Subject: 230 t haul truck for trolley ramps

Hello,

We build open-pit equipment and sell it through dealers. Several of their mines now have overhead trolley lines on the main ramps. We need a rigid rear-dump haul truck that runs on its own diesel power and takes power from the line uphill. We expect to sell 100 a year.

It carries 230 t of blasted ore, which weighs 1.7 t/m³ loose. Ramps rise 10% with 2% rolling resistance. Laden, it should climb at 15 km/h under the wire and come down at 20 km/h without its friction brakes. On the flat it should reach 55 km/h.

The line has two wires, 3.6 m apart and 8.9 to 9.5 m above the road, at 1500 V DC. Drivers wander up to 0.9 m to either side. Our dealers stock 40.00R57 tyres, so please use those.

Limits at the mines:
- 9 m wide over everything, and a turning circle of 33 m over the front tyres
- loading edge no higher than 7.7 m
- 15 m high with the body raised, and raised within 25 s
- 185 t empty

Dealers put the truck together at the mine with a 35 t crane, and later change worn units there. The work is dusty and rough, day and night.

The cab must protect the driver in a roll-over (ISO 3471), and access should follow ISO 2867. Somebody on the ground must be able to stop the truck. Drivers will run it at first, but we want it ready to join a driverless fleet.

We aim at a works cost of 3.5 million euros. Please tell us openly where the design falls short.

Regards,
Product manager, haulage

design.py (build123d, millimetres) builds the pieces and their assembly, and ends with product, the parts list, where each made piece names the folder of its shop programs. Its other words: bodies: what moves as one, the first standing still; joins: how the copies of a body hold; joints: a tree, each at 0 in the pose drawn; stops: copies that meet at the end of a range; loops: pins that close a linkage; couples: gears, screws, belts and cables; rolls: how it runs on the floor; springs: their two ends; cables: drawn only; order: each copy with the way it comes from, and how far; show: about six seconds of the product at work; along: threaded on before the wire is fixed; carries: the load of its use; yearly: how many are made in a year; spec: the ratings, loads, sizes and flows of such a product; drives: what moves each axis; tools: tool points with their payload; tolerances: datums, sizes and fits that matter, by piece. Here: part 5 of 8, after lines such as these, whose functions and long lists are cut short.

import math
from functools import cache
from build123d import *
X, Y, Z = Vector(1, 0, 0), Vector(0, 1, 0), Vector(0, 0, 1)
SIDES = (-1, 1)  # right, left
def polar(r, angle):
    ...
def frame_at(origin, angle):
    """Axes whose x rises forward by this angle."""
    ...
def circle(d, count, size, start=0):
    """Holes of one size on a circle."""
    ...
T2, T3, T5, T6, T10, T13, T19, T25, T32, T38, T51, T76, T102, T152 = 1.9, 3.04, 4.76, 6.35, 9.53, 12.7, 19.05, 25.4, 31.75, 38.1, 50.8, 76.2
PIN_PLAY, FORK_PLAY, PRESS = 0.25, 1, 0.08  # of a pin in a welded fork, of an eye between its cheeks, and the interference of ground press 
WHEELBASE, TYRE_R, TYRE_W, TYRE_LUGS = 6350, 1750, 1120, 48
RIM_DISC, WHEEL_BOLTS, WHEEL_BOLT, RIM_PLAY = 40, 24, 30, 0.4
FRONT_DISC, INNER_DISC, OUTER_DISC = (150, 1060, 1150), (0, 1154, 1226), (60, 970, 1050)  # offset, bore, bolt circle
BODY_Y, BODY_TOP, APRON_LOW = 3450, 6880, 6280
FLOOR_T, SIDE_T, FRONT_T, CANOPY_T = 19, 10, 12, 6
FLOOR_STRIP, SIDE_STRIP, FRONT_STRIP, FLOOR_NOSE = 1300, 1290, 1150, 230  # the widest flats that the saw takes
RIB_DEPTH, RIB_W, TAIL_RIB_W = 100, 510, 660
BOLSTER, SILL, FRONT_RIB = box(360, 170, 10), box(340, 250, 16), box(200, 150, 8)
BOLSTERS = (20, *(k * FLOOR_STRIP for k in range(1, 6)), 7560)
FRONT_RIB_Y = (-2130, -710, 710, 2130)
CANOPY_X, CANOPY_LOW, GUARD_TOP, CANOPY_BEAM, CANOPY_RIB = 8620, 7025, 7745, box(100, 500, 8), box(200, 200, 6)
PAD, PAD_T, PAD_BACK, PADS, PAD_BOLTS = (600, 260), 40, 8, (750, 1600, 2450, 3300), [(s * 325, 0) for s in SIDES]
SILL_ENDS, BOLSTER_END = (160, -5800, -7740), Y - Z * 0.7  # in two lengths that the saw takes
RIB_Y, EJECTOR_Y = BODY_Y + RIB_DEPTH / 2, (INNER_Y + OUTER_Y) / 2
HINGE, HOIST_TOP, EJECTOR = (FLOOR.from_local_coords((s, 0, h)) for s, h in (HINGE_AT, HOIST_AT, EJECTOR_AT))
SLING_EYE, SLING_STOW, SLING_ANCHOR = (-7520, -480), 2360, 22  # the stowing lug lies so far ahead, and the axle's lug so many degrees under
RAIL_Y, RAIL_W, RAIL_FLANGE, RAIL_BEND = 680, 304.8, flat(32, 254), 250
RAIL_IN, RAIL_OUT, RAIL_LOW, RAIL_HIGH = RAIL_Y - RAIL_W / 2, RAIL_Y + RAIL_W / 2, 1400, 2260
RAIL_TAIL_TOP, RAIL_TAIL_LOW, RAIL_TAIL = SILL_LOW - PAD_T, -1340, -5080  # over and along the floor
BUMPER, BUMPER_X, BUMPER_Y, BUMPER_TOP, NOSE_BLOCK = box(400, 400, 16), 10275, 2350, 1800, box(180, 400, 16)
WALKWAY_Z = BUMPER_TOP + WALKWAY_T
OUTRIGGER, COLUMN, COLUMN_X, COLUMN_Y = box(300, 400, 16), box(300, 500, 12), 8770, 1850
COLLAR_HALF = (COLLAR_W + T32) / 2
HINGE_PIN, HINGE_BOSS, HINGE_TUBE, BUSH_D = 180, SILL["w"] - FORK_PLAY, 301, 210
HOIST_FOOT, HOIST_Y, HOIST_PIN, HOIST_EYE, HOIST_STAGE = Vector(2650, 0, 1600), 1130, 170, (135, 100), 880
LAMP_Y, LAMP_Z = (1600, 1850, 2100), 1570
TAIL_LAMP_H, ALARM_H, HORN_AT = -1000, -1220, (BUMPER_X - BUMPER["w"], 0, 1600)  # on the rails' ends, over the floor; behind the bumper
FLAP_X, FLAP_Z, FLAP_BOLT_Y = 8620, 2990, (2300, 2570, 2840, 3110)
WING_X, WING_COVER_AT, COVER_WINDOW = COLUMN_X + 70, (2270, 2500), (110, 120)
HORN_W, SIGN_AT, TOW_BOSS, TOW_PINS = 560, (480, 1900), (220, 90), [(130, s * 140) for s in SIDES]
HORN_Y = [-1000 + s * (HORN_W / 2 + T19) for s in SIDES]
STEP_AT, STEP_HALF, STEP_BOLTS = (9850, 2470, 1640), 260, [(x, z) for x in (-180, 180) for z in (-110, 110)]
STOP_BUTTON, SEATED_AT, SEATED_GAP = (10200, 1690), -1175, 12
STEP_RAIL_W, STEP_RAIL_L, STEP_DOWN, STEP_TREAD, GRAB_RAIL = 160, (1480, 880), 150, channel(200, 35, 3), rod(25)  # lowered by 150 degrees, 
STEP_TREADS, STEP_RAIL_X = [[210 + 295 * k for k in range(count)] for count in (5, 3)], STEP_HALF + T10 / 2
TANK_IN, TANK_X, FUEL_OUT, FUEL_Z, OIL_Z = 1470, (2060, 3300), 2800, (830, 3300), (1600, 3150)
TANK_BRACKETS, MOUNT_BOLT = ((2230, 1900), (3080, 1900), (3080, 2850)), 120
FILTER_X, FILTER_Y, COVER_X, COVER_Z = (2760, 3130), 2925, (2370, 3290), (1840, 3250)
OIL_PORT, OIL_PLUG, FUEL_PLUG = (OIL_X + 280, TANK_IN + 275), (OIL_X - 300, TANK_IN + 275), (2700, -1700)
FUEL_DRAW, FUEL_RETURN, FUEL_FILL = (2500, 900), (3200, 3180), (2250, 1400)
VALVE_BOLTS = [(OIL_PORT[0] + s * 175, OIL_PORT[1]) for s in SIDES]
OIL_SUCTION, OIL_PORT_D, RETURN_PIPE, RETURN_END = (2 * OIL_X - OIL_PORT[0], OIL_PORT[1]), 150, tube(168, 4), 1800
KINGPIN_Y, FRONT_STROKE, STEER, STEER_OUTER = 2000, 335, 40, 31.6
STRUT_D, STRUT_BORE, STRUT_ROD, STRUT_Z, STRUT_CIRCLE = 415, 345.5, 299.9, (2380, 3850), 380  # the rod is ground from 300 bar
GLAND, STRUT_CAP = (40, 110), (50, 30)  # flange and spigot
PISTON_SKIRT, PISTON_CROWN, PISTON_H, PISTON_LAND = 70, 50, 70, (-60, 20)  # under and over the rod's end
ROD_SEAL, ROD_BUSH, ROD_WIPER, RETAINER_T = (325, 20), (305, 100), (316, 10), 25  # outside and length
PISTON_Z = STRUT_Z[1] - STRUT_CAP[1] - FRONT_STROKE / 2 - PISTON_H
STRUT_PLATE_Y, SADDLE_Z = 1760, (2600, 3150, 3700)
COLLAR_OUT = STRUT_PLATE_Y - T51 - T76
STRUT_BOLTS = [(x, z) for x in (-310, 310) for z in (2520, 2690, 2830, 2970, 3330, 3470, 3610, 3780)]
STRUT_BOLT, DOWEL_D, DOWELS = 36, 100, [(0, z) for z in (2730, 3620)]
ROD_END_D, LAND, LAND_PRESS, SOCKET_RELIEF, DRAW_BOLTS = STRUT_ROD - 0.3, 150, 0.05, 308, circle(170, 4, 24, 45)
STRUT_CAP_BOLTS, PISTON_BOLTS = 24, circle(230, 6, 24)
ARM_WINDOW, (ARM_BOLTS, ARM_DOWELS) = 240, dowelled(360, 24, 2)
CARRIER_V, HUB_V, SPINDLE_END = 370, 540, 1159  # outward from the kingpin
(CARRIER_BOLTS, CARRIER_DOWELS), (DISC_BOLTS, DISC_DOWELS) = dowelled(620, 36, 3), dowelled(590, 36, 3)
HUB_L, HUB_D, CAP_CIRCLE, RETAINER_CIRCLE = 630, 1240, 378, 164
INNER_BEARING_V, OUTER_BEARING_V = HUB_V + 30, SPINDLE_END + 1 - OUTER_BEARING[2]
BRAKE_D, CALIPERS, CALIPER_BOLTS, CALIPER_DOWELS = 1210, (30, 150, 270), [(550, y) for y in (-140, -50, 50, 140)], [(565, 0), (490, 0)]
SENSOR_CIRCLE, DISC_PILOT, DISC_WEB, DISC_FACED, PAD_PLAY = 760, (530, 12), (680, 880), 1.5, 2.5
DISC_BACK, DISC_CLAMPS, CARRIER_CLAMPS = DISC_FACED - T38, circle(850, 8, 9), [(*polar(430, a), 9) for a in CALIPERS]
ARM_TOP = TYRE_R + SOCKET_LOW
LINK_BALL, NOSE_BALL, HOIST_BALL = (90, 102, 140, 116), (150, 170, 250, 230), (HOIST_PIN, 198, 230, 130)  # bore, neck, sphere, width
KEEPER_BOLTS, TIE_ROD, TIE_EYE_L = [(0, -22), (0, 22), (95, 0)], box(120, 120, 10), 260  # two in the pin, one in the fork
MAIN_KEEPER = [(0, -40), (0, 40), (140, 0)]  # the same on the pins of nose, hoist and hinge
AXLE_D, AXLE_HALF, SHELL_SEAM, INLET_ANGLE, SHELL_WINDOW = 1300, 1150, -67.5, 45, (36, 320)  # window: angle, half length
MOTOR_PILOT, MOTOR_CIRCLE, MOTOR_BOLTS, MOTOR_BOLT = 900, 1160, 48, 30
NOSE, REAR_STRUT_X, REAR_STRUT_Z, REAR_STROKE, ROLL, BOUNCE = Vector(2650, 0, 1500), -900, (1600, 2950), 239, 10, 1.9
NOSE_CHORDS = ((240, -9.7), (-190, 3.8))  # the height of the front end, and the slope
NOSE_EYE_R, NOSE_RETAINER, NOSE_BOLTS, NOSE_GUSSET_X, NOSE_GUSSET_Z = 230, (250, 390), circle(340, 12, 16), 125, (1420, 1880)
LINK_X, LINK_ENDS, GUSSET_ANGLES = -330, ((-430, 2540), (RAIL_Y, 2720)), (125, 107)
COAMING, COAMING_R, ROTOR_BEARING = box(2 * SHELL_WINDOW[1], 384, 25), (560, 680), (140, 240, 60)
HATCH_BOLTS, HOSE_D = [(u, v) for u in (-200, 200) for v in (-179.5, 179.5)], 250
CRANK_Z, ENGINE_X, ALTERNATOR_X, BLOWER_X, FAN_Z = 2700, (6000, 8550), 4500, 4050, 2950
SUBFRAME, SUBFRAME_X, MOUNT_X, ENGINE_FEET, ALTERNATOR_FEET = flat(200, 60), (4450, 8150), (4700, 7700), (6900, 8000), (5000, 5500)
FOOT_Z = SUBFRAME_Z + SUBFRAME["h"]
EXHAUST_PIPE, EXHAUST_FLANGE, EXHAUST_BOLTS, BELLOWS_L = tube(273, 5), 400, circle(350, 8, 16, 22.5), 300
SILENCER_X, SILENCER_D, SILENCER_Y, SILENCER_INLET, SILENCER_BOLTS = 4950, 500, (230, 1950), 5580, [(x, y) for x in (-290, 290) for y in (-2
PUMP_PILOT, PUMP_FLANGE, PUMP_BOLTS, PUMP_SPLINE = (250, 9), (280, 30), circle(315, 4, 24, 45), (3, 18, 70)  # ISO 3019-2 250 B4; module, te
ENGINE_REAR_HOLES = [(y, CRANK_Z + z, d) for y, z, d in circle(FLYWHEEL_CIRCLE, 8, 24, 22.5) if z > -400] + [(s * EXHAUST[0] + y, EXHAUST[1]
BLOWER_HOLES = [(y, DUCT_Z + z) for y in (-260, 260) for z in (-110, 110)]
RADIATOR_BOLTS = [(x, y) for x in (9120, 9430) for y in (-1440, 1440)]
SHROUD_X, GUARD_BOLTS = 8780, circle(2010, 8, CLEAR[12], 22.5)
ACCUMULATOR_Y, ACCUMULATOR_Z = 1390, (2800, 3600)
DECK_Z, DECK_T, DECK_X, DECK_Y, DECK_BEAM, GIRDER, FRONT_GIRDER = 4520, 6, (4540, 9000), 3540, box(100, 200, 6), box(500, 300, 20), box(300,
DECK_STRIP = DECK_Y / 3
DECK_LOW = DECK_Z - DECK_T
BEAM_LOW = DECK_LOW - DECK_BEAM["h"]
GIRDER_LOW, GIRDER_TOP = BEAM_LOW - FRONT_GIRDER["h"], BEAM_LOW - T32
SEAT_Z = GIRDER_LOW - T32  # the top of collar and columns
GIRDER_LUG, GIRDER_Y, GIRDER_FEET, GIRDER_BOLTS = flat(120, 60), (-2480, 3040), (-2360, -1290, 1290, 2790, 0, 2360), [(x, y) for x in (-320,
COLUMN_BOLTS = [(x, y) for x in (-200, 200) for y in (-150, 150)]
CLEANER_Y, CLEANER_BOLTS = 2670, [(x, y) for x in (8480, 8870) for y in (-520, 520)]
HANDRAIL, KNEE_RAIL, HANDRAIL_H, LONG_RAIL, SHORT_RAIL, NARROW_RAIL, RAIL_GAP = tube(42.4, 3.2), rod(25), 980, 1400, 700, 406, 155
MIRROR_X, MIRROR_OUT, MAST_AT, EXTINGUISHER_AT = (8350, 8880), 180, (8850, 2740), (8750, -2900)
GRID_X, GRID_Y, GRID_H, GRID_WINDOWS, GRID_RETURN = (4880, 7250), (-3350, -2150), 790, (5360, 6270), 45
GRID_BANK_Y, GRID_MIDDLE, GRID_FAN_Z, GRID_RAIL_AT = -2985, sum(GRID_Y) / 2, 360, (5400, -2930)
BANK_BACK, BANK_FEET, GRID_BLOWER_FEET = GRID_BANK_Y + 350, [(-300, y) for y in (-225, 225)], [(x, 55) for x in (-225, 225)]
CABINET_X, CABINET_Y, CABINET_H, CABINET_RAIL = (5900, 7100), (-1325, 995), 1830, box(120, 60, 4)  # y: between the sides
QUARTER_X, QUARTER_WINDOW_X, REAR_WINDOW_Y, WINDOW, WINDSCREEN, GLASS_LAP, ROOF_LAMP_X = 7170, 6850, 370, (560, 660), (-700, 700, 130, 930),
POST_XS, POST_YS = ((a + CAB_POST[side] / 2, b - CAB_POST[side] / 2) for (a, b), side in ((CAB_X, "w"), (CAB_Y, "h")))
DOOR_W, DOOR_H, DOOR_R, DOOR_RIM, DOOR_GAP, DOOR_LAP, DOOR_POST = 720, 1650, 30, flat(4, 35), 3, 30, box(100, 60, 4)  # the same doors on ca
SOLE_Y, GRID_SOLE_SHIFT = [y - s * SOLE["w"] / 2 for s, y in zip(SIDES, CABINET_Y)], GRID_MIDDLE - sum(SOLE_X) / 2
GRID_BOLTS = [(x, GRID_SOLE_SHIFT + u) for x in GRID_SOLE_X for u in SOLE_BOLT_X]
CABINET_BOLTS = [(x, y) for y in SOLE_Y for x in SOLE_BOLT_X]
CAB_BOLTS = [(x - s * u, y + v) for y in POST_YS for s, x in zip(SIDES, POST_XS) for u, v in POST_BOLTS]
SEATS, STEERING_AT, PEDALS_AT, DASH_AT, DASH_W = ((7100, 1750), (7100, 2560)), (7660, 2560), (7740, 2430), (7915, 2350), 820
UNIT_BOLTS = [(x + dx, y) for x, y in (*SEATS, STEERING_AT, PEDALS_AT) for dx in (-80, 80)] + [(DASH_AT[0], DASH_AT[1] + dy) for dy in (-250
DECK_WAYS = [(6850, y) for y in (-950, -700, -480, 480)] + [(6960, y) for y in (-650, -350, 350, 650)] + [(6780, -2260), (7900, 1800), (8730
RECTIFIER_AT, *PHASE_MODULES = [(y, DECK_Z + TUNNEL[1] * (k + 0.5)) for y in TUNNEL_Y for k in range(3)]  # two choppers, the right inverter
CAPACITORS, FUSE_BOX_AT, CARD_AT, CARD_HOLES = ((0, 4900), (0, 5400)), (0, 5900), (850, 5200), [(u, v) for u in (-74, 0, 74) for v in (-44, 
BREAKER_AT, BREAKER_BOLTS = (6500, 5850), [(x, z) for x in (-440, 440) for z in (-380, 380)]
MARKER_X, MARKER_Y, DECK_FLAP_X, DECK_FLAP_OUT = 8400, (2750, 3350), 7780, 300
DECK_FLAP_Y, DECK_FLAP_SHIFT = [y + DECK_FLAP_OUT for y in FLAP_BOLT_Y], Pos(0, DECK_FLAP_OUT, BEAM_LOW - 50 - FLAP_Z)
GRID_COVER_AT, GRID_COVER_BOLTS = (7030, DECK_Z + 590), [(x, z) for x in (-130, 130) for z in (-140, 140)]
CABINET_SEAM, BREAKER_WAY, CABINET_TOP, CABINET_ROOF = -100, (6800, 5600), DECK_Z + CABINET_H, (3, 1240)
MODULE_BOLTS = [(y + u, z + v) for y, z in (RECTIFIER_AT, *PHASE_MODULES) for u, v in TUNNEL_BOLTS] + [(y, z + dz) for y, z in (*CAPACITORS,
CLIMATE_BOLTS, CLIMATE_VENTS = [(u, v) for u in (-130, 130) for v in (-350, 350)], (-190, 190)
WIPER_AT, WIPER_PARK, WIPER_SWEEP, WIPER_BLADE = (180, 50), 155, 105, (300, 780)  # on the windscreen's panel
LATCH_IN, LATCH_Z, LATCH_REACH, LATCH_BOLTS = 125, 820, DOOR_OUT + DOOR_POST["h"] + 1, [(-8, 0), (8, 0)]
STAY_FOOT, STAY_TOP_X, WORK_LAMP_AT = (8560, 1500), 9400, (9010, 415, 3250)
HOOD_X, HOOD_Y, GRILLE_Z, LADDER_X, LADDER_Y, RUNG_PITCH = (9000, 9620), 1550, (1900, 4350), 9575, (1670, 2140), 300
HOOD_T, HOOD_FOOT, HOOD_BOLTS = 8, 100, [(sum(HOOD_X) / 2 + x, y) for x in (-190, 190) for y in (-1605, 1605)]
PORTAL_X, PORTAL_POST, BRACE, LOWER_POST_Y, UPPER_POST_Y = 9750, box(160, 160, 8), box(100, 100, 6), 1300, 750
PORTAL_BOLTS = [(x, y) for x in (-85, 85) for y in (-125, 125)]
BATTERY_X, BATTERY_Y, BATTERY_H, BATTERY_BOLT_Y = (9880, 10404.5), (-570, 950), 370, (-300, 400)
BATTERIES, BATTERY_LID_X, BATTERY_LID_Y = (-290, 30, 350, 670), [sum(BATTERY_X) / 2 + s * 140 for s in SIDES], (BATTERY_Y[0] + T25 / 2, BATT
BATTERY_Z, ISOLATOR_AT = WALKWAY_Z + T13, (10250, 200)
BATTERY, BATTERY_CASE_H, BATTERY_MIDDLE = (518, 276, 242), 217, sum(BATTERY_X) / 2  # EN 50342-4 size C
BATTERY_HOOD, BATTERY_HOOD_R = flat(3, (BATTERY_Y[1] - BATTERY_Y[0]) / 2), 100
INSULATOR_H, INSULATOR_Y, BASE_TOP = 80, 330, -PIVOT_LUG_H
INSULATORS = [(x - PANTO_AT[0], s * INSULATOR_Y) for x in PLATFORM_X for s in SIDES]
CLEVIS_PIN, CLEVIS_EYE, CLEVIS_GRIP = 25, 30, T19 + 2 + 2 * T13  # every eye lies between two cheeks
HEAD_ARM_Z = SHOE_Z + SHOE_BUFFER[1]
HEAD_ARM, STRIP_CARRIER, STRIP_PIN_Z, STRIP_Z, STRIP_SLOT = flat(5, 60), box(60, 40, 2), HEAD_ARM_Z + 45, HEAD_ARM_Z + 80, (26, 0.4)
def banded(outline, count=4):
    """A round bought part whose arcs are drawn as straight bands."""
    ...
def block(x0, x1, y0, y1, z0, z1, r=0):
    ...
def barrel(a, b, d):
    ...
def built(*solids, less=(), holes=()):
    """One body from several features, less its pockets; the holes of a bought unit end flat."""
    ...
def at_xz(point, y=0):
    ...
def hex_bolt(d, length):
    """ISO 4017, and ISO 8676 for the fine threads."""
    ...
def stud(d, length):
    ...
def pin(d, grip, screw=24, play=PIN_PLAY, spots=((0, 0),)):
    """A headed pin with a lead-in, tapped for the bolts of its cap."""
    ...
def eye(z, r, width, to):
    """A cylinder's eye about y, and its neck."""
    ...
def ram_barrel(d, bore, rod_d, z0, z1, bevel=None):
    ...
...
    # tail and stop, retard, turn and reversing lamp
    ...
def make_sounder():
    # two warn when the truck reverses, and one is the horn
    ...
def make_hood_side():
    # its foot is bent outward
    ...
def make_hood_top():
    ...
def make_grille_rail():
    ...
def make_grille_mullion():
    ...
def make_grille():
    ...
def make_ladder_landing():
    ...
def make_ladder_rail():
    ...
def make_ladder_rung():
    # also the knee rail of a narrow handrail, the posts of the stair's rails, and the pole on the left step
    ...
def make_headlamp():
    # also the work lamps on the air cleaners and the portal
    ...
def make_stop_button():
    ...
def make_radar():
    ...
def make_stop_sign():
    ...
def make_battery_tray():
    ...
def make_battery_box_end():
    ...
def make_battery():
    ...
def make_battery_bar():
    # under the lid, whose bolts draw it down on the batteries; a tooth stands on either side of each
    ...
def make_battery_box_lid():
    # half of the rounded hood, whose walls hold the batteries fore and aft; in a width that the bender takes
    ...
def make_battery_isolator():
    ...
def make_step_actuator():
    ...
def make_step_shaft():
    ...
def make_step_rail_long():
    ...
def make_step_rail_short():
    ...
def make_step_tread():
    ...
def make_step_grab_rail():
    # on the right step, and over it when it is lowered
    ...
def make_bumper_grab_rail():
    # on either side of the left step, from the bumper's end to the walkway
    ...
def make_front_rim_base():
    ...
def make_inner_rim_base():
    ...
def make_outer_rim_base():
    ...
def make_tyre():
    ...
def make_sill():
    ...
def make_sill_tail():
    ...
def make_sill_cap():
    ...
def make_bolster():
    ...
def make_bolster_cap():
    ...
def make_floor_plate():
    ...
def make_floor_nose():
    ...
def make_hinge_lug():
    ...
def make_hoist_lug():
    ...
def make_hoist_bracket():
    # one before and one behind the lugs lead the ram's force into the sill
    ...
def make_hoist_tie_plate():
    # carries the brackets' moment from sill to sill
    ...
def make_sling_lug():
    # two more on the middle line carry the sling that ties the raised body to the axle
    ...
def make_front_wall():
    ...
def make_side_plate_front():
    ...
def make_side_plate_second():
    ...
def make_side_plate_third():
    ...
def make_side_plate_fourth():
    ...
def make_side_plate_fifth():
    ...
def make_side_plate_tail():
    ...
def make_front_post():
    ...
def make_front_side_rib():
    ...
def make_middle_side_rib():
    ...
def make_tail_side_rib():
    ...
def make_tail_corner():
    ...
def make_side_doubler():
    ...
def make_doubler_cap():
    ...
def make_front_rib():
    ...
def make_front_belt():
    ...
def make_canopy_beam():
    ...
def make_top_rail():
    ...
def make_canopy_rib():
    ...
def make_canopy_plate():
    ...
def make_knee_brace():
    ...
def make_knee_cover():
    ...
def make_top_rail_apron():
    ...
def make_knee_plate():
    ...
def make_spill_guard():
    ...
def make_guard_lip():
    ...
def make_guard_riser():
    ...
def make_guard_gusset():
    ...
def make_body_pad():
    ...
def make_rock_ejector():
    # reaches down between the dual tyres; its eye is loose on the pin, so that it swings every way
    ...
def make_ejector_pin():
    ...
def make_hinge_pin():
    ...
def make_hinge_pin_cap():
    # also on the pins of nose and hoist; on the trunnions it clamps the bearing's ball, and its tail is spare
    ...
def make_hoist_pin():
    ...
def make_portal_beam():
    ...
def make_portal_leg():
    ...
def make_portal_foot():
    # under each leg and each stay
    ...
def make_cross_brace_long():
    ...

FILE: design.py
def make_pantograph_cylinder():
    # oil under its piston raises the arm, which sinks by its weight
    return built(ram_barrel(62, 50, 35, 45, 225), *eye(0, 26, T19, 50), less=[barrel((0, -20, 0), (0, 20, 0), CLEVIS_PIN)])


def make_pantograph_piston_rod():
    return built(ram_rod(50, 35, 131, 188, PANTO_RAM_L - 50), *eye(PANTO_RAM_L, 26, T19, PANTO_RAM_L - 55), less=[barrel((0, -20, PANTO_RAM_L), (0, 20, PANTO_RAM_L), CLEVIS_PIN)])


def make_pantograph_valve():
    # its accumulator is the arm's raising spring, and its reducing valve sets the force on the wire: 200 N at about 125 bar
    return built(stud(16, 20), block(-45, 45, -45, 45, 0, 70, 10), banded([(0, 70), (20, 70), (20, 85), (60, 85, 35), (60, 260, 50), (0, 260)], 3))


def make_clevis_pin():
    return pin(CLEVIS_PIN, CLEVIS_GRIP, 12)


# Bolts: few lengths, all of class 10.9, tightened to torque and set in thread-locking compound, which also seals those that reach into a tank
def make_bolt_m6x20():
    return hex_bolt(6, 20)


def make_bolt_m12x16():
    return hex_bolt(12, 16)


def make_bolt_m12x30():
    return hex_bolt(12, 30)


def make_bolt_m16x35():
    return hex_bolt(16, 35)


def make_bolt_m16x45():
    return hex_bolt(16, 45)


def make_bolt_m16x90():
    return hex_bolt(16, 90)


def make_bolt_m24x70():
    return hex_bolt(24, 70)


def make_bolt_m24x90():
    return hex_bolt(24, 90)


def make_bolt_m24x140():
    return hex_bolt(24, 140)


def make_bolt_m30x80():
    return hex_bolt(30, 80)


def make_bolt_m30x110():
    return hex_bolt(30, 110)


def make_bolt_m36x120():
    return hex_bolt(36, 120)


HATCH_BOLT_PLACES = each([INLET.location, HATCH.location], heads(HATCH_BOLTS, COAMING_R[1] + T6))
NOSE_BOLT_PLACES = each(NOSE_RETAINERS, heads(NOSE_BOLTS, T19))
MOTOR_BOLT_PLACES = each(MOTORS, heads(circle(MOTOR_CIRCLE, MOTOR_BOLTS, 0), 60))
PIN_BOLT_PLACES = each(PIN_CAPS, heads(MAIN_KEEPER, T19)) + each(TRUNNION_CAPS, heads(MAIN_KEEPER[:2], T19))
GLAND_BOLT_PLACES = each(STRUTS, heads(circle(STRUT_CIRCLE, 12, 0), STRUT_Z[0] - GLAND[0] - RETAINER_T, -1))
PISTON_BOLT_PLACES = each(STRUTS, heads(PISTON_BOLTS, PISTON_Z + PISTON_CROWN))
STRUT_CAP_BOLT_PLACES = each(STRUTS, heads(circle(STRUT_CIRCLE, STRUT_CAP_BOLTS, 0), STRUT_Z[1] + STRUT_CAP[0]))
STRUT_BOLT_PLACES = [toward((WHEELBASE + x, s * STRUT_PLATE_Y, z), Y * s) for s in SIDES for x, z in STRUT_BOLTS]
CARRIER_BOLT_PLACES = each(KINGPINS, heads(CARRIER_BOLTS, CARRIER_V + T38))
DISC_BOLT_PLACES = each(HUBS, heads(DISC_BOLTS, DISC_BACK, -1))
RETAINER_BOLT_PLACES = each(KINGPINS, heads(circle(RETAINER_CIRCLE, 6, 0), SPINDLE_END + 1 + T32))
HUB_CAP_BOLT_PLACES = each(HUBS, heads(circle(CAP_CIRCLE, 8, 0), HUB_L + 14))
CALIPER_BOLT_PLACES = each(CALIPER_PLACES, heads(CALIPER_BOLTS, CARRIER_V, -1))
STEERING_ARM_BOLT_PLACES = each(STRUTS, heads(ARM_BOLTS, ARM_TOP - T102, -1))
DRAW_BOLT_PLACES = each(STRUTS, heads(DRAW_BOLTS, ARM_TOP, -1))
KEEPER_BOLT_PLACES = each(LINK_CAPS + STRUT_PIN_CAPS, heads(KEEPER_BOLTS, T19))
FLYWHEEL_HOUSING_BOLT_PLACES = [toward((ENGINE_X[0] - 40, y, z), -X) for y, z, d in ENGINE_REAR_HOLES if d == 24]
ENGINE_FOOT_BOLT_PLACES = heads([(x + dx, s * RAIL_Y) for x in ENGINE_FEET + ALTERNATOR_FEET for dx in (-60, 60) for s in SIDES], FOOT_Z + 50)
EXHAUST_BOLT_PLACES = [place * toward((x, y, z), way) for x, way in ((ENGINE_X[0] - T13, -X), (SILENCER_INLET + T13, X)) for place in EXHAUSTS for y, z, d in EXHAUST_BOLTS]

SILENCER_BOLT_PLACES = each(HANGERS, heads(SILENCER_BOLTS, BEAM_LOW - T19 - 15, -1))
SUBFRAME_BOLT_PLACES = heads([(x + dx, s * RAIL_Y) for x in MOUNT_X for dx in (-MOUNT_BOLT, MOUNT_BOLT) for s in SIDES], FOOT_Z)
PUMP_BOLT_PLACES = each([ON_PUMP], heads(PUMP_BOLTS, PUMP_FLANGE[1]))
DUCT_BOLT_PLACES = [toward((BLOWER_X - T10, y, z), -X) for y, z in BLOWER_HOLES]
ACCUMULATOR_BOLT_PLACES = [toward((WHEELBASE - COLLAR_HALF - T32 / 2 - 20, s * ACCUMULATOR_Y + dy, z), -X) for s in SIDES for dy in (-170, 170) for z in ACCUMULATOR_Z]
RADIATOR_BOLT_PLACES = heads(RADIATOR_BOLTS, WALKWAY_Z + 20)
GUARD_BOLT_PLACES = each([ON_SHROUD], heads(GUARD_BOLTS, 6))
TANK_BOLT_PLACES = [place * Pos(0, w * MOUNT_BOLT, 0) * Rot(180, 0, 0) for x, z in TANK_BRACKETS for place in outward(x, TANK_IN - 2 * T38, z) for w in SIDES]
VALVE_BOLT_PLACES = heads(VALVE_BOLTS, OIL_Z[1] + T19 + 20)
STRAINER_BOLT_PLACES = each([AS_OIL_FLOOR], heads(VALVE_BOLTS, OIL_Z[1] - 20, -1))
GRID_LID_BOLT_PLACES = heads(GRID_BOLTS, DECK_Z + GRID_H + T5)
MODULE_BOLT_PLACES = each([ON_WALL], heads(MODULE_BOLTS, 15))
BREAKER_BOLT_PLACES = [toward((BREAKER_AT[0] + x, CABINET_Y[0], BREAKER_AT[1] + z), Y) for x, z in BREAKER_BOLTS]
LATCH_BOLT_PLACES = each(LATCHES, heads(LATCH_BOLTS, -LATCH_REACH - T10, -1))
CLIMATE_BOLT_PLACES = each([ON_CLIMATE], heads(CLIMATE_BOLTS, -T3, -1))
SOLE_BOLT_PLACES = heads(GRID_BOLTS + CABINET_BOLTS, DECK_LOW, -1)
CAB_BOLT_PLACES = heads(CAB_BOLTS, CAB_FLOOR)
GRID_COVER_BOLT_PLACES = each(COVERS, heads(GRID_COVER_BOLTS, T5))
UNIT_BOLT_PLACES = heads(UNIT_BOLTS + DOOR_STOPS, DECK_LOW, -1)
GIRDER_BOLT_PLACES = each(FEET, heads(GIRDER_BOLTS, GIRDER_TOP - GIRDER_LUG["h"], -1))
COLUMN_BOLT_PLACES = each(both(COLUMN_Y, COLUMN_X), heads(COLUMN_BOLTS, SEAT_Z - T32, -1))
CLEANER_BOLT_PLACES = each(CLEANERS, heads(CLEANER_BOLTS, BEAM_LOW - T19 - 15, -1))
FLAP_BOLT_PLACES = [toward((FLAP_X - 10 - T6, s * y, FLAP_Z), -X) for s in SIDES for y in FLAP_BOLT_Y]
DECK_FLAP_BOLT_PLACES = [toward((DECK_FLAP_X + 10 + T6, s * y, BEAM_LOW - 50), X) for s in SIDES for y in DECK_FLAP_Y]
HOOD_BOLT_PLACES = heads(HOOD_BOLTS, WALKWAY_Z + HOOD_T)
SIGN_BOLT_PLACES = [toward((BUMPER_X + NOSE_BLOCK["w"] + T3, SIGN_AT[0] + dy, 1720), X) for dy in (-90, 90)]
BATTERY_LID_BOLT_PLACES = heads([(x, y) for x in BATTERY_LID_X for y in BATTERY_LID_Y], BATTERY_Z + BATTERY_H + BATTERY_HOOD["w"])
TRAY_BOLT_PLACES = heads([(BATTERY_X[0] - 35, y) for y in BATTERY_BOLT_Y], BATTERY_Z)
ACTUATOR_BOLT_PLACES = each(STEPS, [toward((x, BUMPER_Y + T19 + 18 - STEP_AT[1], z), Y) for x, z in STEP_BOLTS])
STEP_BOLT_PLACES = each(STEPS, [toward((s * (STEP_HALF + T10), 0, z), X * s) for s in SIDES for z in (-30, 30)])
WHEEL_BOLT_PLACES = [place for wheels, disc in ((FRONT_WHEELS, FRONT_DISC), (INNER_WHEELS, INNER_DISC), (OUTER_WHEELS, OUTER_DISC)) for place in each(wheels, heads(circle(disc[2], WHEEL_BOLTS, 0), disc[0] + RIM_DISC))]
PORTAL_BOLT_PLACES = each(PORTAL_FEET, heads(PORTAL_BOLTS, T19))
PANTOGRAPH_PIN_BOLT_PLACES = capped(PANTO_CAPS, T10)
EJECTOR_BOLT_PLACES = capped(EJECTOR_CAPS, T10)
BODY_PAD_BOLT_PLACES = each(BODY_PADS, heads(PAD_BOLTS, PAD_BACK))
SHOE_BOLT_PLACES = capped(GUIDES, HEAD_ARM_Z + HEAD_ARM["w"])
CLEVIS_BOLT_PLACES = capped(CLEVIS_CAPS, T10)
INSULATOR_BOLT_PLACES = each(PANTOS, heads(INSULATORS, BASE_TOP))


def copies(piece, places):
    return [place * piece for place in places]


if __name__ == "__main__":
    assembly = Compound(children=[
        *copies(make_rail_flange_low(), both(RAIL_Y)),  # Rail flange low
        *copies(make_rail_flange_belly(), both(RAIL_Y)),  # Rail flange belly
        *copies(make_rail_web_horn(), WEBS),  # Rail web horn
        *copies(make_rail_web_front(), WEBS),  # Rail web front
        *copies(make_rail_web_middle(), WEBS),  # Rail web middle
        *copies(make_rail_web_belly(), WEBS),  # Rail web belly
        *copies(make_rail_web_rise(), WEBS),  # Rail web rise
        *copies(make_rail_web_arch(), WEBS),  # Rail web arch
        *copies(make_rail_web_tail(), WEBS),  # Rail web tail
        *copies(make_rail_flange_front(), both(RAIL_Y)),  # Rail flange front
        *copies(make_rail_flange_hump(), both(RAIL_Y)),  # Rail flange hump
        *copies(make_rail_flange_tail(), both(RAIL_Y)),  # Rail flange tail
        *copies(make_hinge_boss(), both(RAIL_Y)),  # Hinge boss
        make_torque_tube(),  # Torque tube-1
        make_tail_tube(),  # Tail tube-1
        *copies(make_front_tie(), [Pos(COLUMN_X, 0, RAIL_LOW), Pos(WHEELBASE + 200, 0, ARM_TOP)]),  # Front tie
        make_steering_anchor(),  # Steering anchor-1
        *copies(make_nose_lug(), both((NOSE_BALL[3] + FORK_PLAY + T51) / 2)),  # Nose lug
        *copies(make_nose_gusset(), turned_round(NOSE.X - NOSE_GUSSET_X) + turned_round(NOSE.X + NOSE_GUSSET_X)),  # Nose gusset
        *copies(make_strut_top_lug(), each(both(RAIL_Y), both(STRUT_FORK))),  # Strut top lug
        make_link_top_post(),  # Link top post-1
        *copies(make_hoist_trunnion(), TRUNNIONS),  # Hoist trunnion
        *copies(make_trunnion_boss(), TRUNNIONS),  # Trunnion boss
        *copies(make_collar_cheek(), each(turned_round(WHEELBASE), [Pos(s * COLLAR_HALF, 0, 0) for s in SIDES])),  # Collar cheek
        *copies(make_collar_inner_wall(), turned_round(WHEELBASE)),  # Collar inner wall
        *copies(make_collar_outer_wall(), turned_round(WHEELBASE)),  # Collar outer wall
        *copies(make_strut_pad(), turned_round(WHEELBASE)),  # Strut pad
        *copies(make_collar_cap(), turned_round(WHEELBASE)),  # Collar cap
        make_deck_girder(),  # Deck girder-1
        *copies(make_girder_lug(), each(FEET, turned_round())),  # Girder lug
        *copies(make_strut_dowel(), [toward((WHEELBASE + x, s * COLLAR_OUT, z), Y * s) for s in SIDES for x, z in DOWELS]),  # Strut dowel
        *copies(make_engine_pad(), [Pos(x, s * RAIL_Y, RAIL_HIGH) * Rot(0, 0, 90) for x in MOUNT_X for s in SIDES] + [outward(x, TANK_IN - T38, z)[k] for k in (0, 1) for x, z in TANK_BRACKETS]),  # Engine pad
        *copies(make_tank_bracket(), [place for x, z in TANK_BRACKETS for place in outward(x, RAIL_OUT, z)]),  # Tank bracket
        *copies(make_tank_bracket_plate(), [place for x, z in TANK_BRACKETS for place in outward(x, TANK_IN - 2 * T38, z)]),  # Tank bracket plate
        make_bumper(),  # Bumper-1
        *copies(make_outrigger(), turned_round(COLUMN_X)),  # Outrigger
        *copies(make_bumper_tie(), both(BUMPER_Y - 100)),  # Bumper tie
        *copies(make_bumper_end(), both(BUMPER_Y + T19 / 2)),  # Bumper end
        make_walkway(),  # Walkway-1
        make_bumper_nose(),  # Bumper nose-1
        *copies(make_tow_horn(), [Pos(0, y - s * T19 / 2, 0) for s, y in zip(SIDES, HORN_Y)]),  # Tow horn
        make_tow_horn_shell(),  # Tow horn shell-1
        *copies(make_tow_boss(), each([HORN_TOP.location], heads(TOW_PINS, 0, -1))),  # Tow boss
        *copies(make_tow_hook(), both(BUMPER_Y - 60)),  # Tow hook
        *copies(make_column(), both(COLUMN_Y)),  # Column
        *copies(make_column_cap(), both(COLUMN_Y, COLUMN_X)),  # Column cap
        *copies(make_column_wing(), turned_round(WING_X)),  # Column wing
        *copies(make_flap_arm(), turned_round(FLAP_X + T25 / 2) + each(turned_round(DECK_FLAP_X - T25 / 2), [DECK_FLAP_SHIFT])),  # Flap arm
        *copies(make_hinge_bush(), [toward(HINGE + Y * (s * RAIL_Y + w * HINGE_BOSS / 2), Y * -w) for s in SIDES for w in SIDES]),  # Hinge bush
        *copies(make_seated_switch(), each([ON_FLOOR], heads([(SEATED_AT, s * RAIL_Y) for s in SIDES], RAIL_TAIL_TOP))),  # Seated switch
        *copies(make_axle_shell_long(), [Pos(), SHELL_FLIP]),  # Axle shell long
        *copies(make_axle_shell_short(), [Pos(), SHELL_FLIP]),  # Axle shell short
        *copies(make_axle_flange(), MOTORS),  # Axle flange
        *copies(make_axle_diaphragm(), each([Pos(0, 0, TYRE_R)], both((T102 + T38) / 2))),  # Axle diaphragm
        *copies(make_axle_ring(), each([Pos(0, 0, TYRE_R)], each(both(RAIL_Y), both(STRUT_FORK)))),  # Axle ring
        *copies(make_nose_cheek(), both((T102 + T38) / 2)),  # Nose cheek
        make_nose_eye(),  # Nose eye-1
        *copies(make_nose_chord(), [frame_at(NOSE + Vector(-910, 0, z), angle).location for z, angle in NOSE_CHORDS]),  # Nose chord
        *copies(make_nose_wing(), [Pos(0, 0, TYRE_R) * Rot(a, 0, 0) for a in (180, 0)]),  # Nose wing
        *copies(make_strut_foot_lug(), each(both(RAIL_Y), both(STRUT_FORK)) + [ON_AXLE * Rot(0, 0, SLING_ANCHOR) * ON_AXLE.inverse()]),  # Strut foot lug
        make_link_foot_post(),  # Link foot post-1
        *copies(make_link_post_gusset(), [Pos(0, 0, TYRE_R) * Rot(0, 90 - a, 0) * Pos(0, 0, AXLE_D / 2) for a in GUSSET_ANGLES]),  # Link post gusset
        *copies(make_coaming(), [INLET.location, HATCH.location]),  # Coaming
        *copies(make_hatch_cover(), [HATCH.location]),  # Hatch cover
        *copies(make_inlet_cover(), [INLET.location]),  # Inlet cover
        *copies(make_nose_bearing_ring(), [toward(NOSE, Y)]),  # Nose bearing ring
        *copies(make_nose_bearing_ball(), [toward(NOSE, Y)]),  # Nose bearing ball
        *copies(make_nose_retainer(), NOSE_RETAINERS),  # Nose retainer
        *copies(make_motor_frame(), MOTORS),  # Motor frame
        *copies(make_motor_stator(), MOTORS),  # Motor stator
        *copies(make_motor_rotor(), MOTORS),  # Motor rotor
        *copies(make_planet_carrier(), MOTORS),  # Planet carrier
        *copies(make_planet(), PLANETS),  # Planet
        *copies(make_first_planet(), FIRST_PLANETS),  # First planet
        *copies(make_ring_gear(), MOTORS),  # Ring gear
        *copies(make_rear_hub(), MOTORS),  # Rear hub
        *copies(make_motor_brake_caliper(), each(MOTORS, [Rot(0, 0, a) for a in (30, 150, 270)])),  # Motor brake caliper
        *copies(make_motor_speed_sensor(), MOTORS),  # Motor speed sensor
        *copies(make_rear_hub_cap(), MOTORS),  # Rear hub cap
        *copies(make_nose_pin(), NOSE_PINS),  # Nose pin
        *copies(make_rear_strut_barrel(), REAR_STRUTS),  # Rear strut barrel
        *copies(make_rear_strut_rod(), REAR_STRUTS),  # Rear strut rod
        *copies(make_rear_strut_ball(), [toward(p, Y) for p in STRUT_EYES]),  # Rear strut ball
        *copies(make_strut_pin(), STRUT_PINS),  # Strut pin
        *copies(make_strut_pin_cap(), STRUT_PIN_CAPS),  # Strut pin cap
        make_transverse_link(),  # Transverse link-1
        *copies(make_strut_tube(), STRUTS),  # Strut tube
        *copies(make_strut_saddle(), each(STRUTS, [Pos(0, 0, z) for z in SADDLE_Z])),  # Strut saddle
        *copies(make_strut_plate(), STRUTS),  # Strut plate
        *copies(make_strut_gland(), each(STRUTS, [Pos(0, 0, STRUT_Z[0])])),  # Strut gland
        *copies(make_strut_seal(), each(STRUTS, [Pos(0, 0, STRUT_Z[0])])),  # Strut seal
        *copies(make_strut_bush(), each(STRUTS, [Pos(0, 0, STRUT_Z[0])])),  # Strut bush
        *copies(make_seal_retainer(), capped(STRUTS, STRUT_Z[0] - GLAND[0] - RETAINER_T)),  # Seal retainer
        *copies(make_strut_wiper(), capped(STRUTS, STRUT_Z[0] - GLAND[0] - RETAINER_T)),  # Strut wiper
        *copies(make_strut_rod(), STRUTS),  # Strut rod
        *copies(make_rebound_collar(), STRUTS),  # Rebound collar
        *copies(make_strut_piston(), each(STRUTS, [Pos(0, 0, PISTON_Z)])),  # Strut piston
        *copies(make_valve_ring(), STRUTS),  # Valve ring
        *copies(make_strut_cap(), each(STRUTS, heads([(0, 0)], STRUT_Z[1], -1))),  # Strut cap
        *copies(make_strut_o_ring(), each(STRUTS, [Pos(0, 0, STRUT_Z[0])]) + each(STRUTS, heads([(0, 0)], STRUT_Z[1], -1))),  # Strut O ring
        *copies(make_charging_valve(), each(STRUTS, [Pos(0, 0, STRUT_Z[1] + STRUT_CAP[0])])),  # Charging valve
        *copies(make_knuckle(), KINGPINS),  # Knuckle
        *copies(make_brake_carrier(), KINGPINS),  # Brake carrier
        *copies(make_dowel_pin(), DOWEL_PLACES),  # Dowel pin
        *copies(make_wheel_speed_sensor(), each(KINGPINS, [Pos(*polar(SENSOR_CIRCLE / 2, CALIPERS[2]), CARRIER_V + T38)])),  # Wheel speed sensor
        *copies(make_inner_bearing_cup(), each(KINGPINS, [Pos(0, 0, INNER_BEARING_V)])),  # Inner bearing cup
        *copies(make_inner_bearing_cone(), each(KINGPINS, [Pos(0, 0, INNER_BEARING_V)])),  # Inner bearing cone
        *copies(make_hub_seal(), HUBS),  # Hub seal
        *copies(make_outer_bearing_cup(), each(KINGPINS, [Pos(0, 0, OUTER_BEARING_V)])),  # Outer bearing cup
        *copies(make_outer_bearing_cone(), each(KINGPINS, [Pos(0, 0, OUTER_BEARING_V)])),  # Outer bearing cone
        *copies(make_brake_disc(), HUBS),  # Brake disc
        *copies(make_bearing_shim(), KINGPINS),  # Bearing shim
        *copies(make_bearing_retainer(), KINGPINS),  # Bearing retainer
        *copies(make_front_hub_cap(), each(HUBS, [Pos(0, 0, HUB_L)])),  # Front hub cap
        *copies(make_front_caliper(), CALIPER_PLACES),  # Front caliper
        *copies(make_steering_arm(), [Pos(WHEELBASE, s * KINGPIN_Y, ARM_TOP - T102 / 2) * Rot(90 - 90 * s, 0, 0) for s in SIDES]),  # Steering arm
        *copies(make_steering_jaw(), JAWS),  # Steering jaw
        *copies(make_jaw_wall(), JAW_WALLS),  # Jaw wall
        make_tie_rod_tube(),  # Tie rod tube-1
        *copies(make_tie_rod_end(), [Pos(p) * Rot(0, 0, a) for p, a in zip(TIE_ENDS, (180, 0))]),  # Tie rod end
        *copies(make_tie_rod_eye(), [Pos(p) * Rot(0, 0, a) for p, a in zip(TIE_ENDS, (180, 0))]),  # Tie rod eye
        *copies(make_link_bearing_ring(), [toward(p, X) for p in (LINK_AXLE, LINK_FRAME)] + [Pos(p) for p in (*TIE_ENDS, *RAM_ENDS[0], *RAM_ENDS[1])]),  # Link bearing ring
        *copies(make_link_bearing_ball(), [toward(p, X) for p in (LINK_AXLE, LINK_FRAME)] + [Pos(p) for p in (*TIE_ENDS, *RAM_ENDS[0], *RAM_ENDS[1])]),  # Link bearing ball

        *copies(make_steering_cylinder(), STEER_RAMS),  # Steering cylinder
        *copies(make_steering_rod(), STEER_RAMS),  # Steering rod
        *copies(make_link_pin(), LINK_PINS),  # Link pin
        *copies(make_link_pin_cap(), LINK_CAPS),  # Link pin cap
        *copies(make_subframe_rail(), both(RAIL_Y)),  # Subframe rail
        *copies(make_subframe_tie(), [Pos(SUBFRAME_X[0] + 25, 0, 0)]),  # Subframe tie
        make_engine(),  # Engine-1
        make_alternator(),  # Alternator-1
        *copies(make_exhaust_flange(), each(EXHAUSTS, [Pos(x, 0, 0) for x in (ENGINE_X[0] - T13, SILENCER_INLET)])),  # Exhaust flange
        *copies(make_exhaust_pipe(), EXHAUSTS),  # Exhaust pipe
        make_silencer(),  # Silencer-1
        *copies(make_pump_stack(), [ON_PUMP]),  # Pump stack
        make_duct_flange(),  # Duct flange-1
        make_air_duct(),  # Air duct-1
        make_duct_end(),  # Duct end-1
        *copies(make_accumulator(), both(ACCUMULATOR_Y, WHEELBASE - COLLAR_HALF - T32 / 2 - 150)),  # Accumulator
        make_radiator(),  # Radiator-1
        *copies(make_fan_guard(), [ON_SHROUD * Rot(0, 0, a) for a in (0, 180)]),  # Fan guard
        *copies(make_hoist_barrel(), HOISTS),  # Hoist barrel
        *copies(make_hoist_first_stage(), HOISTS),  # Hoist first stage
        *copies(make_hoist_second_stage(), HOISTS),  # Hoist second stage
        *copies(make_hoist_rod(), HOISTS),  # Hoist rod
        *copies(make_hoist_ball(), [toward(p + Y * s * HOIST_Y, Y) for p in (HOIST_FOOT, HOIST_TOP) for s in SIDES]),  # Hoist ball
        *copies(make_fuel_tank_lid(), [Pos(0, 0, z) for z in (FUEL_Z[0] - T10, FUEL_Z[1])]),  # Fuel tank lid
        make_fuel_tank_side(),  # Fuel tank side-1
        make_fuel_tank_back(),  # Fuel tank back-1
        make_fuel_tank_baffle(),  # Fuel tank baffle-1
        *copies(make_fuel_tank_end(), [Pos(x, 0, z) for z in (0, (FUEL_Z[1] - FUEL_Z[0]) / 2) for x in (TANK_X[0] + T10 / 2, TANK_X[1] - T10 / 2)]),  # Fuel tank end
        *copies(make_fuel_receiver(), [toward(at_xz(FUEL_FILL, -FUEL_OUT), -Y)]),  # Fuel receiver
        *copies(make_filter_head(), [Pos(0, 0, z) for z in (COVER_Z[0] - T25, COVER_Z[1])]),  # Filter head
        *copies(make_service_box_side(), [Pos(x, 0, 0) for x in (COVER_X[0] + T5 / 2, COVER_X[1] - T5 / 2)]),  # Service box side
        make_service_box_front(),  # Service box front-1
        make_tank_splash_guard(),  # Tank splash guard-1
        *copies(make_oil_tank_shell(), OIL_SHELLS),  # Oil tank shell
        *copies(make_oil_tank_lid(), [Pos(), AS_OIL_FLOOR]),  # Oil tank lid
        make_return_pipe(),  # Return pipe-1
        *copies(make_suction_strainer(), [Pos(*OIL_SUCTION, OIL_Z[0] - T19)]),  # Suction strainer
        *copies(make_tank_boss(), FUEL_PLUGS + FUEL_PORTS + OIL_PLUGS),  # Tank boss
        *copies(make_fuel_filter(), heads([(x, -FILTER_Y) for x in FILTER_X], COVER_Z[0] - T25, -1)),  # Fuel filter
        *copies(make_tank_plug(), capped([FUEL_PLUGS[0], OIL_PLUGS[0]], T25)),  # Tank plug
        *copies(make_tank_breather(), capped([FUEL_PLUGS[1], OIL_PLUGS[1]], T25)),  # Tank breather
        *copies(make_valve_block(), [Pos(*OIL_PORT, OIL_Z[1] + T19)]),  # Valve block
        *copies(make_girder_foot(), FEET),  # Girder foot
        *copies(make_cab_bearer(), [Pos(0, y, 0) for y in BEARER_YS]),  # Cab bearer
        *copies(make_cab_seat(), [Pos(x - s * 50, y, 0) * Rot(0, 0, a) for y, a in zip(BEARER_YS, (0, 180)) for s, x in zip(SIDES, POST_XS)]),  # Cab seat
        *copies(make_silencer_hanger(), HANGERS),  # Silencer hanger
        *copies(make_deck_beam(), [Pos(0, k * DECK_STRIP, 0) for k in range(-2, 3)]),  # Deck beam
        make_front_girder(),  # Front girder-1
        *copies(make_front_girder_foot(), both(COLUMN_Y, COLUMN_X)),  # Front girder foot
        *copies(make_deck_end_beam(), [Pos(x, 0, BEAM_LOW + 100) * Rot(*turn) for x, turn in ((DECK_X[1] - 50, (180, 0, 0)), (DECK_X[1] - 50, (0, 0, 0)), (DECK_X[0] + 50, (0, 0, 180)), (DECK_X[0] + 50, (0, 180, 0)))]),  # Deck end beam
        *copies(make_deck_side_beam(), [Pos(0, s * (DECK_Y - 50), BEAM_LOW + 100) * Rot(90 - 90 * s, 0, 0) for s in SIDES]),  # Deck side beam
        make_deck_plate_grid(),  # Deck plate grid-1
        make_deck_plate_right(),  # Deck plate right-1
        make_deck_plate_cabinet(),  # Deck plate cabinet-1
        make_deck_plate_middle(),  # Deck plate middle-1
        make_deck_plate_cab(),  # Deck plate cab-1
        make_deck_plate_left(),  # Deck plate left-1
        *copies(make_cleaner_hanger(), [Pos(0, s * CLEANER_Y, BEAM_LOW - T19 / 2) * Rot(90 - 90 * s, 0, 0) for s in SIDES]),  # Cleaner hanger
        *copies(make_mirror_arm(), [MIRRORS[0] * Rot(0, 0, 180), MIRRORS[1]]),  # Mirror arm
        *copies(make_stay_pad(), [Pos(STAY_FOOT[0], s * STAY_FOOT[1], DECK_Z + T19 / 2) * Rot(90 - 90 * s, 0, 0) for s in SIDES]),  # Stay pad
        make_cable_guard(),  # Cable guard-1
        *copies(make_post_foot(), POST_FEET),  # Post foot
        *copies(make_handrail_post(), HANDRAIL_POSTS),  # Handrail post
        *copies(make_handrail_long(), HANDRAILS[LONG_RAIL]),  # Handrail long
        *copies(make_knee_rail_long(), HANDRAILS[LONG_RAIL]),  # Knee rail long
        *copies(make_handrail_short(), HANDRAILS[SHORT_RAIL]),  # Handrail short
        *copies(make_knee_rail_short(), HANDRAILS[SHORT_RAIL]),  # Knee rail short
        *copies(make_handrail_narrow(), NARROW_RAILS),  # Handrail narrow
        *copies(make_resistor_bank(), [Pos(x, GRID_BANK_Y, DECK_Z) for x in GRID_WINDOWS]),  # Resistor bank
        *copies(make_grid_blower(), [Pos(x, BANK_BACK, DECK_Z) for x in GRID_WINDOWS]),  # Grid blower
        *copies(make_grid_end(), each([Pos(sum(GRID_X) / 2, GRID_MIDDLE, DECK_Z + GRID_H / 2)], turned_round()[::-1])),  # Grid end
        *copies(make_grid_side(), [Pos(0, y - s * T5 / 2, 0) for s, y in zip(SIDES, GRID_Y)]),  # Grid side
        *copies(make_grid_cover(), COVERS),  # Grid cover
        *copies(make_grid_screen(), [Pos(x, y - s * (T5 + T3 / 2), DECK_Z) for s, y in zip(SIDES, GRID_Y) for x in GRID_WINDOWS]),  # Grid screen
        *copies(make_grid_screen_frame(), [Pos(x, y + s * T13 / 2, DECK_Z) for s, y in zip(SIDES, GRID_Y) for x in GRID_WINDOWS]),  # Grid screen frame
        make_grid_lid(),  # Grid lid-1
        *copies(make_cabinet_sole(), [Pos(0, y, 0) for y in SOLE_Y] + GRID_SOLES),  # Cabinet sole
        make_cabinet_wall_right(),  # Cabinet wall right-1
        make_cabinet_wall_left(),  # Cabinet wall left-1
        make_cabinet_side_right(),  # Cabinet side right-1
        make_cabinet_side_left(),  # Cabinet side left-1
        *copies(make_cabinet_rail(), [Pos(0, 0, z) for z in (DECK_Z, CABINET_TOP - CABINET_RAIL["w"])]),  # Cabinet rail
        make_cabinet_roof(),  # Cabinet roof-1
        *copies(make_phase_module(), [ON_WALL * Pos(y, z) for y, z in PHASE_MODULES]),  # Phase module
        *copies(make_link_capacitor(), [ON_WALL * Pos(y, z) for y, z in CAPACITORS]),  # Link capacitor
        *copies(make_rectifier(), [ON_WALL * Pos(*RECTIFIER_AT)]),  # Rectifier
        *copies(make_fuse_box(), [ON_WALL * Pos(*FUSE_BOX_AT)]),  # Fuse box
        *copies(make_card_standoff(), each([ON_CARD], heads(CARD_HOLES, 0))),  # Card standoff
        *copies(make_interface_card(), [ON_CARD * Pos(0, 0, 15)]),  # Interface card
        *copies(make_card_screw(), each([ON_CARD], heads(CARD_HOLES, 16.6))),  # Card screw
        *copies(make_cabinet_door(), DOOR_SKINS[2:]),  # Cabinet door
        *copies(make_line_breaker(), [toward((BREAKER_AT[0], CABINET_Y[0] - T5, BREAKER_AT[1]), -Y, X)]),  # Line breaker
        *copies(make_seat(), [Pos(x, y, DECK_Z) for x, y in SEATS]),  # Seat
        *copies(make_steering_column(), [Pos(*STEERING_AT, DECK_Z)]),  # Steering column
        *copies(make_dash(), [Pos(*DASH_AT, DECK_Z)]),  # Dash
        *copies(make_cab_sole(), [Pos(0, y, 0) for y in POST_YS]),  # Cab sole
        *copies(make_cab_post(), [Pos(x, y, 0) for x in POST_XS for y in POST_YS]),  # Cab post
        *copies(make_door_post(), DOOR_POSTS),  # Door post
        *copies(make_cab_header(), CAB_HEADERS),  # Cab header
        make_cab_cowl(),  # Cab cowl-1
        *copies(make_cab_lower_panel(), either_way(CLIMATE_Z)),  # Cab lower panel
        make_cab_window_panel(),  # Cab window panel-1
        *copies(make_cab_quarter_panel(), either_way(WINDOW_Z)),  # Cab quarter panel
        *copies(make_cab_roof(), [Pos(0, y, 0) for y in ROOF_YS]),  # Cab roof
        *copies(make_door_hinge_pin(), DOOR_HINGE_PLACES),  # Door hinge pin
        *copies(make_door_hinge_socket(), DOOR_HINGE_PLACES),  # Door hinge socket
        *copies(make_door_frame(), DOOR_FRAMES),  # Door frame
        *copies(make_cab_door(), DOOR_SKINS[:2]),  # Cab door
        *copies(make_door_seal(), [on_door(door, DOOR_W / 2, DOOR_H / 2) for door in DOORS]),  # Door seal
        *copies(make_latch_housing(), LATCHES),  # Latch housing
        *copies(make_latch_handle(), LATCHES),  # Latch handle
        *copies(make_latch_tongue(), LATCHES),  # Latch tongue
        SCREEN_FACE.location * make_cab_glass(),  # Cab glass-1
        *copies(make_door_glass(), SIDE_WINDOWS + REAR_WINDOWS),  # Door glass
        *copies(make_climate_unit(), [ON_CLIMATE]),  # Climate unit
        *copies(make_wiper_motor(), [ON_WIPER]),  # Wiper motor
        *copies(make_wiper_arm(), [ON_WIPER * Rot(0, 0, WIPER_PARK)]),  # Wiper arm
        *copies(make_grommet(), heads(DECK_WAYS, DECK_Z)),  # Grommet
        *copies(make_door_stop(), heads(DOOR_STOPS, DECK_Z)),  # Door stop
        *copies(make_air_cleaner(), CLEANERS),  # Air cleaner
        *copies(make_mud_flap(), turned_round(FLAP_X - 5)),  # Mud flap
        *copies(make_flap_strip(), turned_round(FLAP_X - 10 - T6 / 2) + each(turned_round(DECK_FLAP_X + 10 + T6 / 2), [DECK_FLAP_SHIFT])),  # Flap strip
        *copies(make_deck_flap(), turned_round(DECK_FLAP_X + 5)),  # Deck flap
        *copies(make_mirror_right(), MIRRORS[:1]),  # Mirror right
        *copies(make_mirror_left(), MIRRORS[1:]),  # Mirror left
        *copies(make_fire_extinguisher(), [Pos(*EXTINGUISHER_AT, DECK_Z + T19)]),  # Fire extinguisher
        *copies(make_radio_mast(), [Pos(*MAST_AT, DECK_Z + T19)]),  # Radio mast
        *copies(make_marker_lamp(), [place for s in SIDES for place in (toward((MARKER_X, s * DECK_Y, BEAM_LOW + 100), Y * s), *[toward((DECK_X[1], s * y, BEAM_LOW + 100), X) for y in MARKER_Y])] + heads([(ROOF_LAMP_X, y) for y in ROOF_YS], CAB_ROOF + T5)),  # Marker lamp
        *copies(make_tail_lamp(), each(RAIL_ENDS, [Pos(0, -TAIL_LAMP_H, 0)])),  # Tail lamp
        *copies(make_sounder(), each(RAIL_ENDS, [Pos(0, -ALARM_H, 0)]) + [toward(HORN_AT, -X)]),  # Sounder
        *copies(make_hood_side(), turned_round(sum(HOOD_X) / 2)),  # Hood side
        make_hood_top(),  # Hood top-1
        *copies(make_grille_rail(), [Pos(0, 0, z) for z in (WALKWAY_Z + 120, DECK_LOW - 100)]),  # Grille rail
        *copies(make_grille_mullion(), both(HOOD_Y / 3)),  # Grille mullion
        *copies(make_grille(), [Pos(0, k * 2 * HOOD_Y / 3, 0) for k in (-1, 0, 1)]),  # Grille
        *copies(make_ladder_landing(), both(HOOD_Y + 310)),  # Ladder landing
        *copies(make_ladder_rail(), [place for y in LADDER_Y for place in both(y)]),  # Ladder rail
        *copies(make_ladder_rung(), RUNGS + NARROW_RAILS + [STEP_POLE] + STAIR_POSTS),  # Ladder rung
        *copies(make_headlamp(), [toward((BUMPER_X, s * y, LAMP_Z), X) for s in SIDES for y in LAMP_Y] + WORK_LAMPS),  # Headlamp
        *copies(make_stop_button(), outward(STOP_BUTTON[0], BUMPER_Y + T19, STOP_BUTTON[1])),  # Stop button
        *copies(make_radar(), [toward((BUMPER_X + NOSE_BLOCK["w"], 330, 1470), X)]),  # Radar
        *copies(make_stop_sign(), [Pos(BUMPER_X + NOSE_BLOCK["w"], *SIGN_AT)]),  # Stop sign
        make_battery_tray(),  # Battery tray-1
        *copies(make_battery_box_end(), [Pos(0, y, BATTERY_Z) for y in BATTERY_LID_Y]),  # Battery box end
        *copies(make_battery(), [Pos(BATTERY_MIDDLE, y, BATTERY_Z) for y in BATTERIES]),  # Battery
        *copies(make_battery_bar(), [Pos(BATTERY_MIDDLE + s * 100, 0, BATTERY_Z) for s in SIDES]),  # Battery bar
        *copies(make_battery_box_lid(), each([Pos(BATTERY_MIDDLE, sum(BATTERY_Y) / 2, BATTERY_Z)], turned_round())),  # Battery box lid
        *copies(make_battery_isolator(), [toward((ISOLATOR_AT[0], BATTERY_Y[1], BATTERY_Z + ISOLATOR_AT[1]), Y)]),  # Battery isolator
        *copies(make_step_actuator(), STEPS),  # Step actuator
        *copies(make_step_shaft(), STEPS),  # Step shaft
        *copies(make_step_rail_long(), each(STEPS[:1], STEP_SIDES)),  # Step rail long
        *copies(make_step_rail_short(), each(STEPS[1:], STEP_SIDES)),  # Step rail short
        *copies(make_step_tread(), [step * Pos(0, 0, z) * Rot(STEP_DOWN - 180, 0, 0) for step, treads in zip(STEPS, STEP_TREADS) for z in treads]),  # Step tread
        *copies(make_step_grab_rail(), each(STEPS[:1], STEP_SIDES)),  # Step grab rail
        *copies(make_bumper_grab_rail(), GRAB_RAILS),  # Bumper grab rail
        *copies(make_front_hub(), HUBS),  # Front hub
        *copies(make_front_rim_base(), FRONT_WHEELS),  # Front rim base
        *copies(make_inner_rim_base(), INNER_WHEELS),  # Inner rim base
        *copies(make_outer_rim_base(), OUTER_WHEELS),  # Outer rim base
        *copies(make_tyre(), WHEELS),  # Tyre
        *copies(make_sill(), each([ON_FLOOR], both(RAIL_Y))),  # Sill
        *copies(make_sill_tail(), each([ON_FLOOR], both(RAIL_Y))),  # Sill tail

        *copies(make_sill_cap(), each([ON_FLOOR], both(RAIL_Y, SILL_ENDS[0] + T10 / 2) + both(RAIL_Y, SILL_ENDS[2] - T10 / 2))),  # Sill cap
        *copies(make_bolster(), [ON_FLOOR * place for s in BOLSTERS for place in turned_round(-s)]),  # Bolster
        *copies(make_bolster_cap(), [ON_FLOOR * place for s in BOLSTERS for place in turned_round(-s)]),  # Bolster cap
        *copies(make_floor_plate(), [ON_FLOOR * place for k in range(6) for place in turned_round(-FLOOR_STRIP * (k + 0.5))]),  # Floor plate
        *copies(make_floor_nose(), each([ON_FLOOR], turned_round(FLOOR_NOSE / 2))),  # Floor nose
        *copies(make_hinge_lug(), each(each([ON_FLOOR], both(RAIL_Y)), both((SILL["w"] + T76) / 2))),  # Hinge lug
        *copies(make_hoist_lug(), each(each([ON_FLOOR], both(HOIST_Y)), both((HOIST_GRIP - T51) / 2))),  # Hoist lug
        *copies(make_hoist_bracket(), [ON_FLOOR * place for s in HOIST_PLATES for place in turned_round(s)]),  # Hoist bracket
        *copies(make_hoist_tie_plate(), [ON_FLOOR * Pos(s, 0, 0) for s in HOIST_PLATES]),  # Hoist tie plate
        *copies(make_sling_lug(), each([ON_FLOOR], both(EJECTOR_Y) + [Pos(), Pos(SLING_STOW, 0, 0)])),  # Sling lug
        *copies(make_front_wall(), [Pos(0, FRONT_STRIP * (k - 2.5), 0) for k in range(6)]),  # Front wall
        *copies(make_side_plate_front(), both(BODY_Y - SIDE_T / 2)),  # Side plate front
        *copies(make_side_plate_second(), both(BODY_Y - SIDE_T / 2)),  # Side plate second
        *copies(make_side_plate_third(), both(BODY_Y - SIDE_T / 2)),  # Side plate third
        *copies(make_side_plate_fourth(), both(BODY_Y - SIDE_T / 2)),  # Side plate fourth
        *copies(make_side_plate_fifth(), both(BODY_Y - SIDE_T / 2)),  # Side plate fifth
        *copies(make_side_plate_tail(), both(BODY_Y - SIDE_T / 2)),  # Side plate tail
        *copies(make_front_post(), both(RIB_Y)),  # Front post
        *copies(make_front_side_rib(), both(RIB_Y)),  # Front side rib
        *copies(make_middle_side_rib(), both(RIB_Y)),  # Middle side rib
        *copies(make_tail_side_rib(), both(RIB_Y)),  # Tail side rib
        *copies(make_tail_corner(), both(BODY_Y + RIB_DEPTH - 20 - T10 / 2)),  # Tail corner
        *copies(make_side_doubler(), both(BODY_Y + RIB_DEPTH - 20 - SIDE_T / 2)),  # Side doubler
        *copies(make_doubler_cap(), both(RIB_Y - 10)),  # Doubler cap
        *copies(make_front_rib(), [Pos(0, y, 0) for y in FRONT_RIB_Y]),  # Front rib
        *copies(make_front_belt(), [Pos(0, 1420 * k, 0) for k in range(-2, 3)]),  # Front belt
        *copies(make_canopy_beam(), both(RIB_Y)),  # Canopy beam
        *copies(make_top_rail(), both(RIB_Y)),  # Top rail
        *copies(make_canopy_rib(), [Pos(0, y, 0) for y in FRONT_RIB_Y]),  # Canopy rib
        *copies(make_canopy_plate(), [Pos(0, FRONT_STRIP * (k - 2.5), 0) for k in range(6)]),  # Canopy plate
        *copies(make_knee_brace(), both(RIB_Y)),  # Knee brace
        *copies(make_knee_cover(), both(RIB_Y)),  # Knee cover
        *copies(make_top_rail_apron(), both(BODY_Y + RIB_DEPTH + 6)),  # Top rail apron
        *copies(make_knee_plate(), both(BODY_Y + RIB_DEPTH + T13 / 2)),  # Knee plate
        *copies(make_spill_guard(), turned_round(CANOPY_X + 5)),  # Spill guard
        *copies(make_guard_lip(), turned_round(CANOPY_X - 30)),  # Guard lip
        *copies(make_guard_riser(), both(RIB_Y + 25)),  # Guard riser
        *copies(make_guard_gusset(), [Pos(0, y, 0) for y in FRONT_RIB_Y]),  # Guard gusset
        *copies(make_body_pad(), BODY_PADS),  # Body pad
        *copies(make_rock_ejector(), [Pos(EJECTOR + Y * s * EJECTOR_Y) for s in SIDES]),  # Rock ejector
        *copies(make_ejector_pin(), EJECTOR_PINS),  # Ejector pin
        *copies(make_hinge_pin(), HINGE_PINS),  # Hinge pin
        *copies(make_hinge_pin_cap(), PIN_CAPS + TRUNNION_CAPS),  # Hinge pin cap
        *copies(make_hoist_pin(), HOIST_PINS),  # Hoist pin
        make_portal_beam(),  # Portal beam-1
        *copies(make_portal_leg(), both(LOWER_POST_Y)),  # Portal leg
        *copies(make_portal_foot(), PORTAL_FEET),  # Portal foot
        make_cross_brace_long(),  # Cross brace long-1
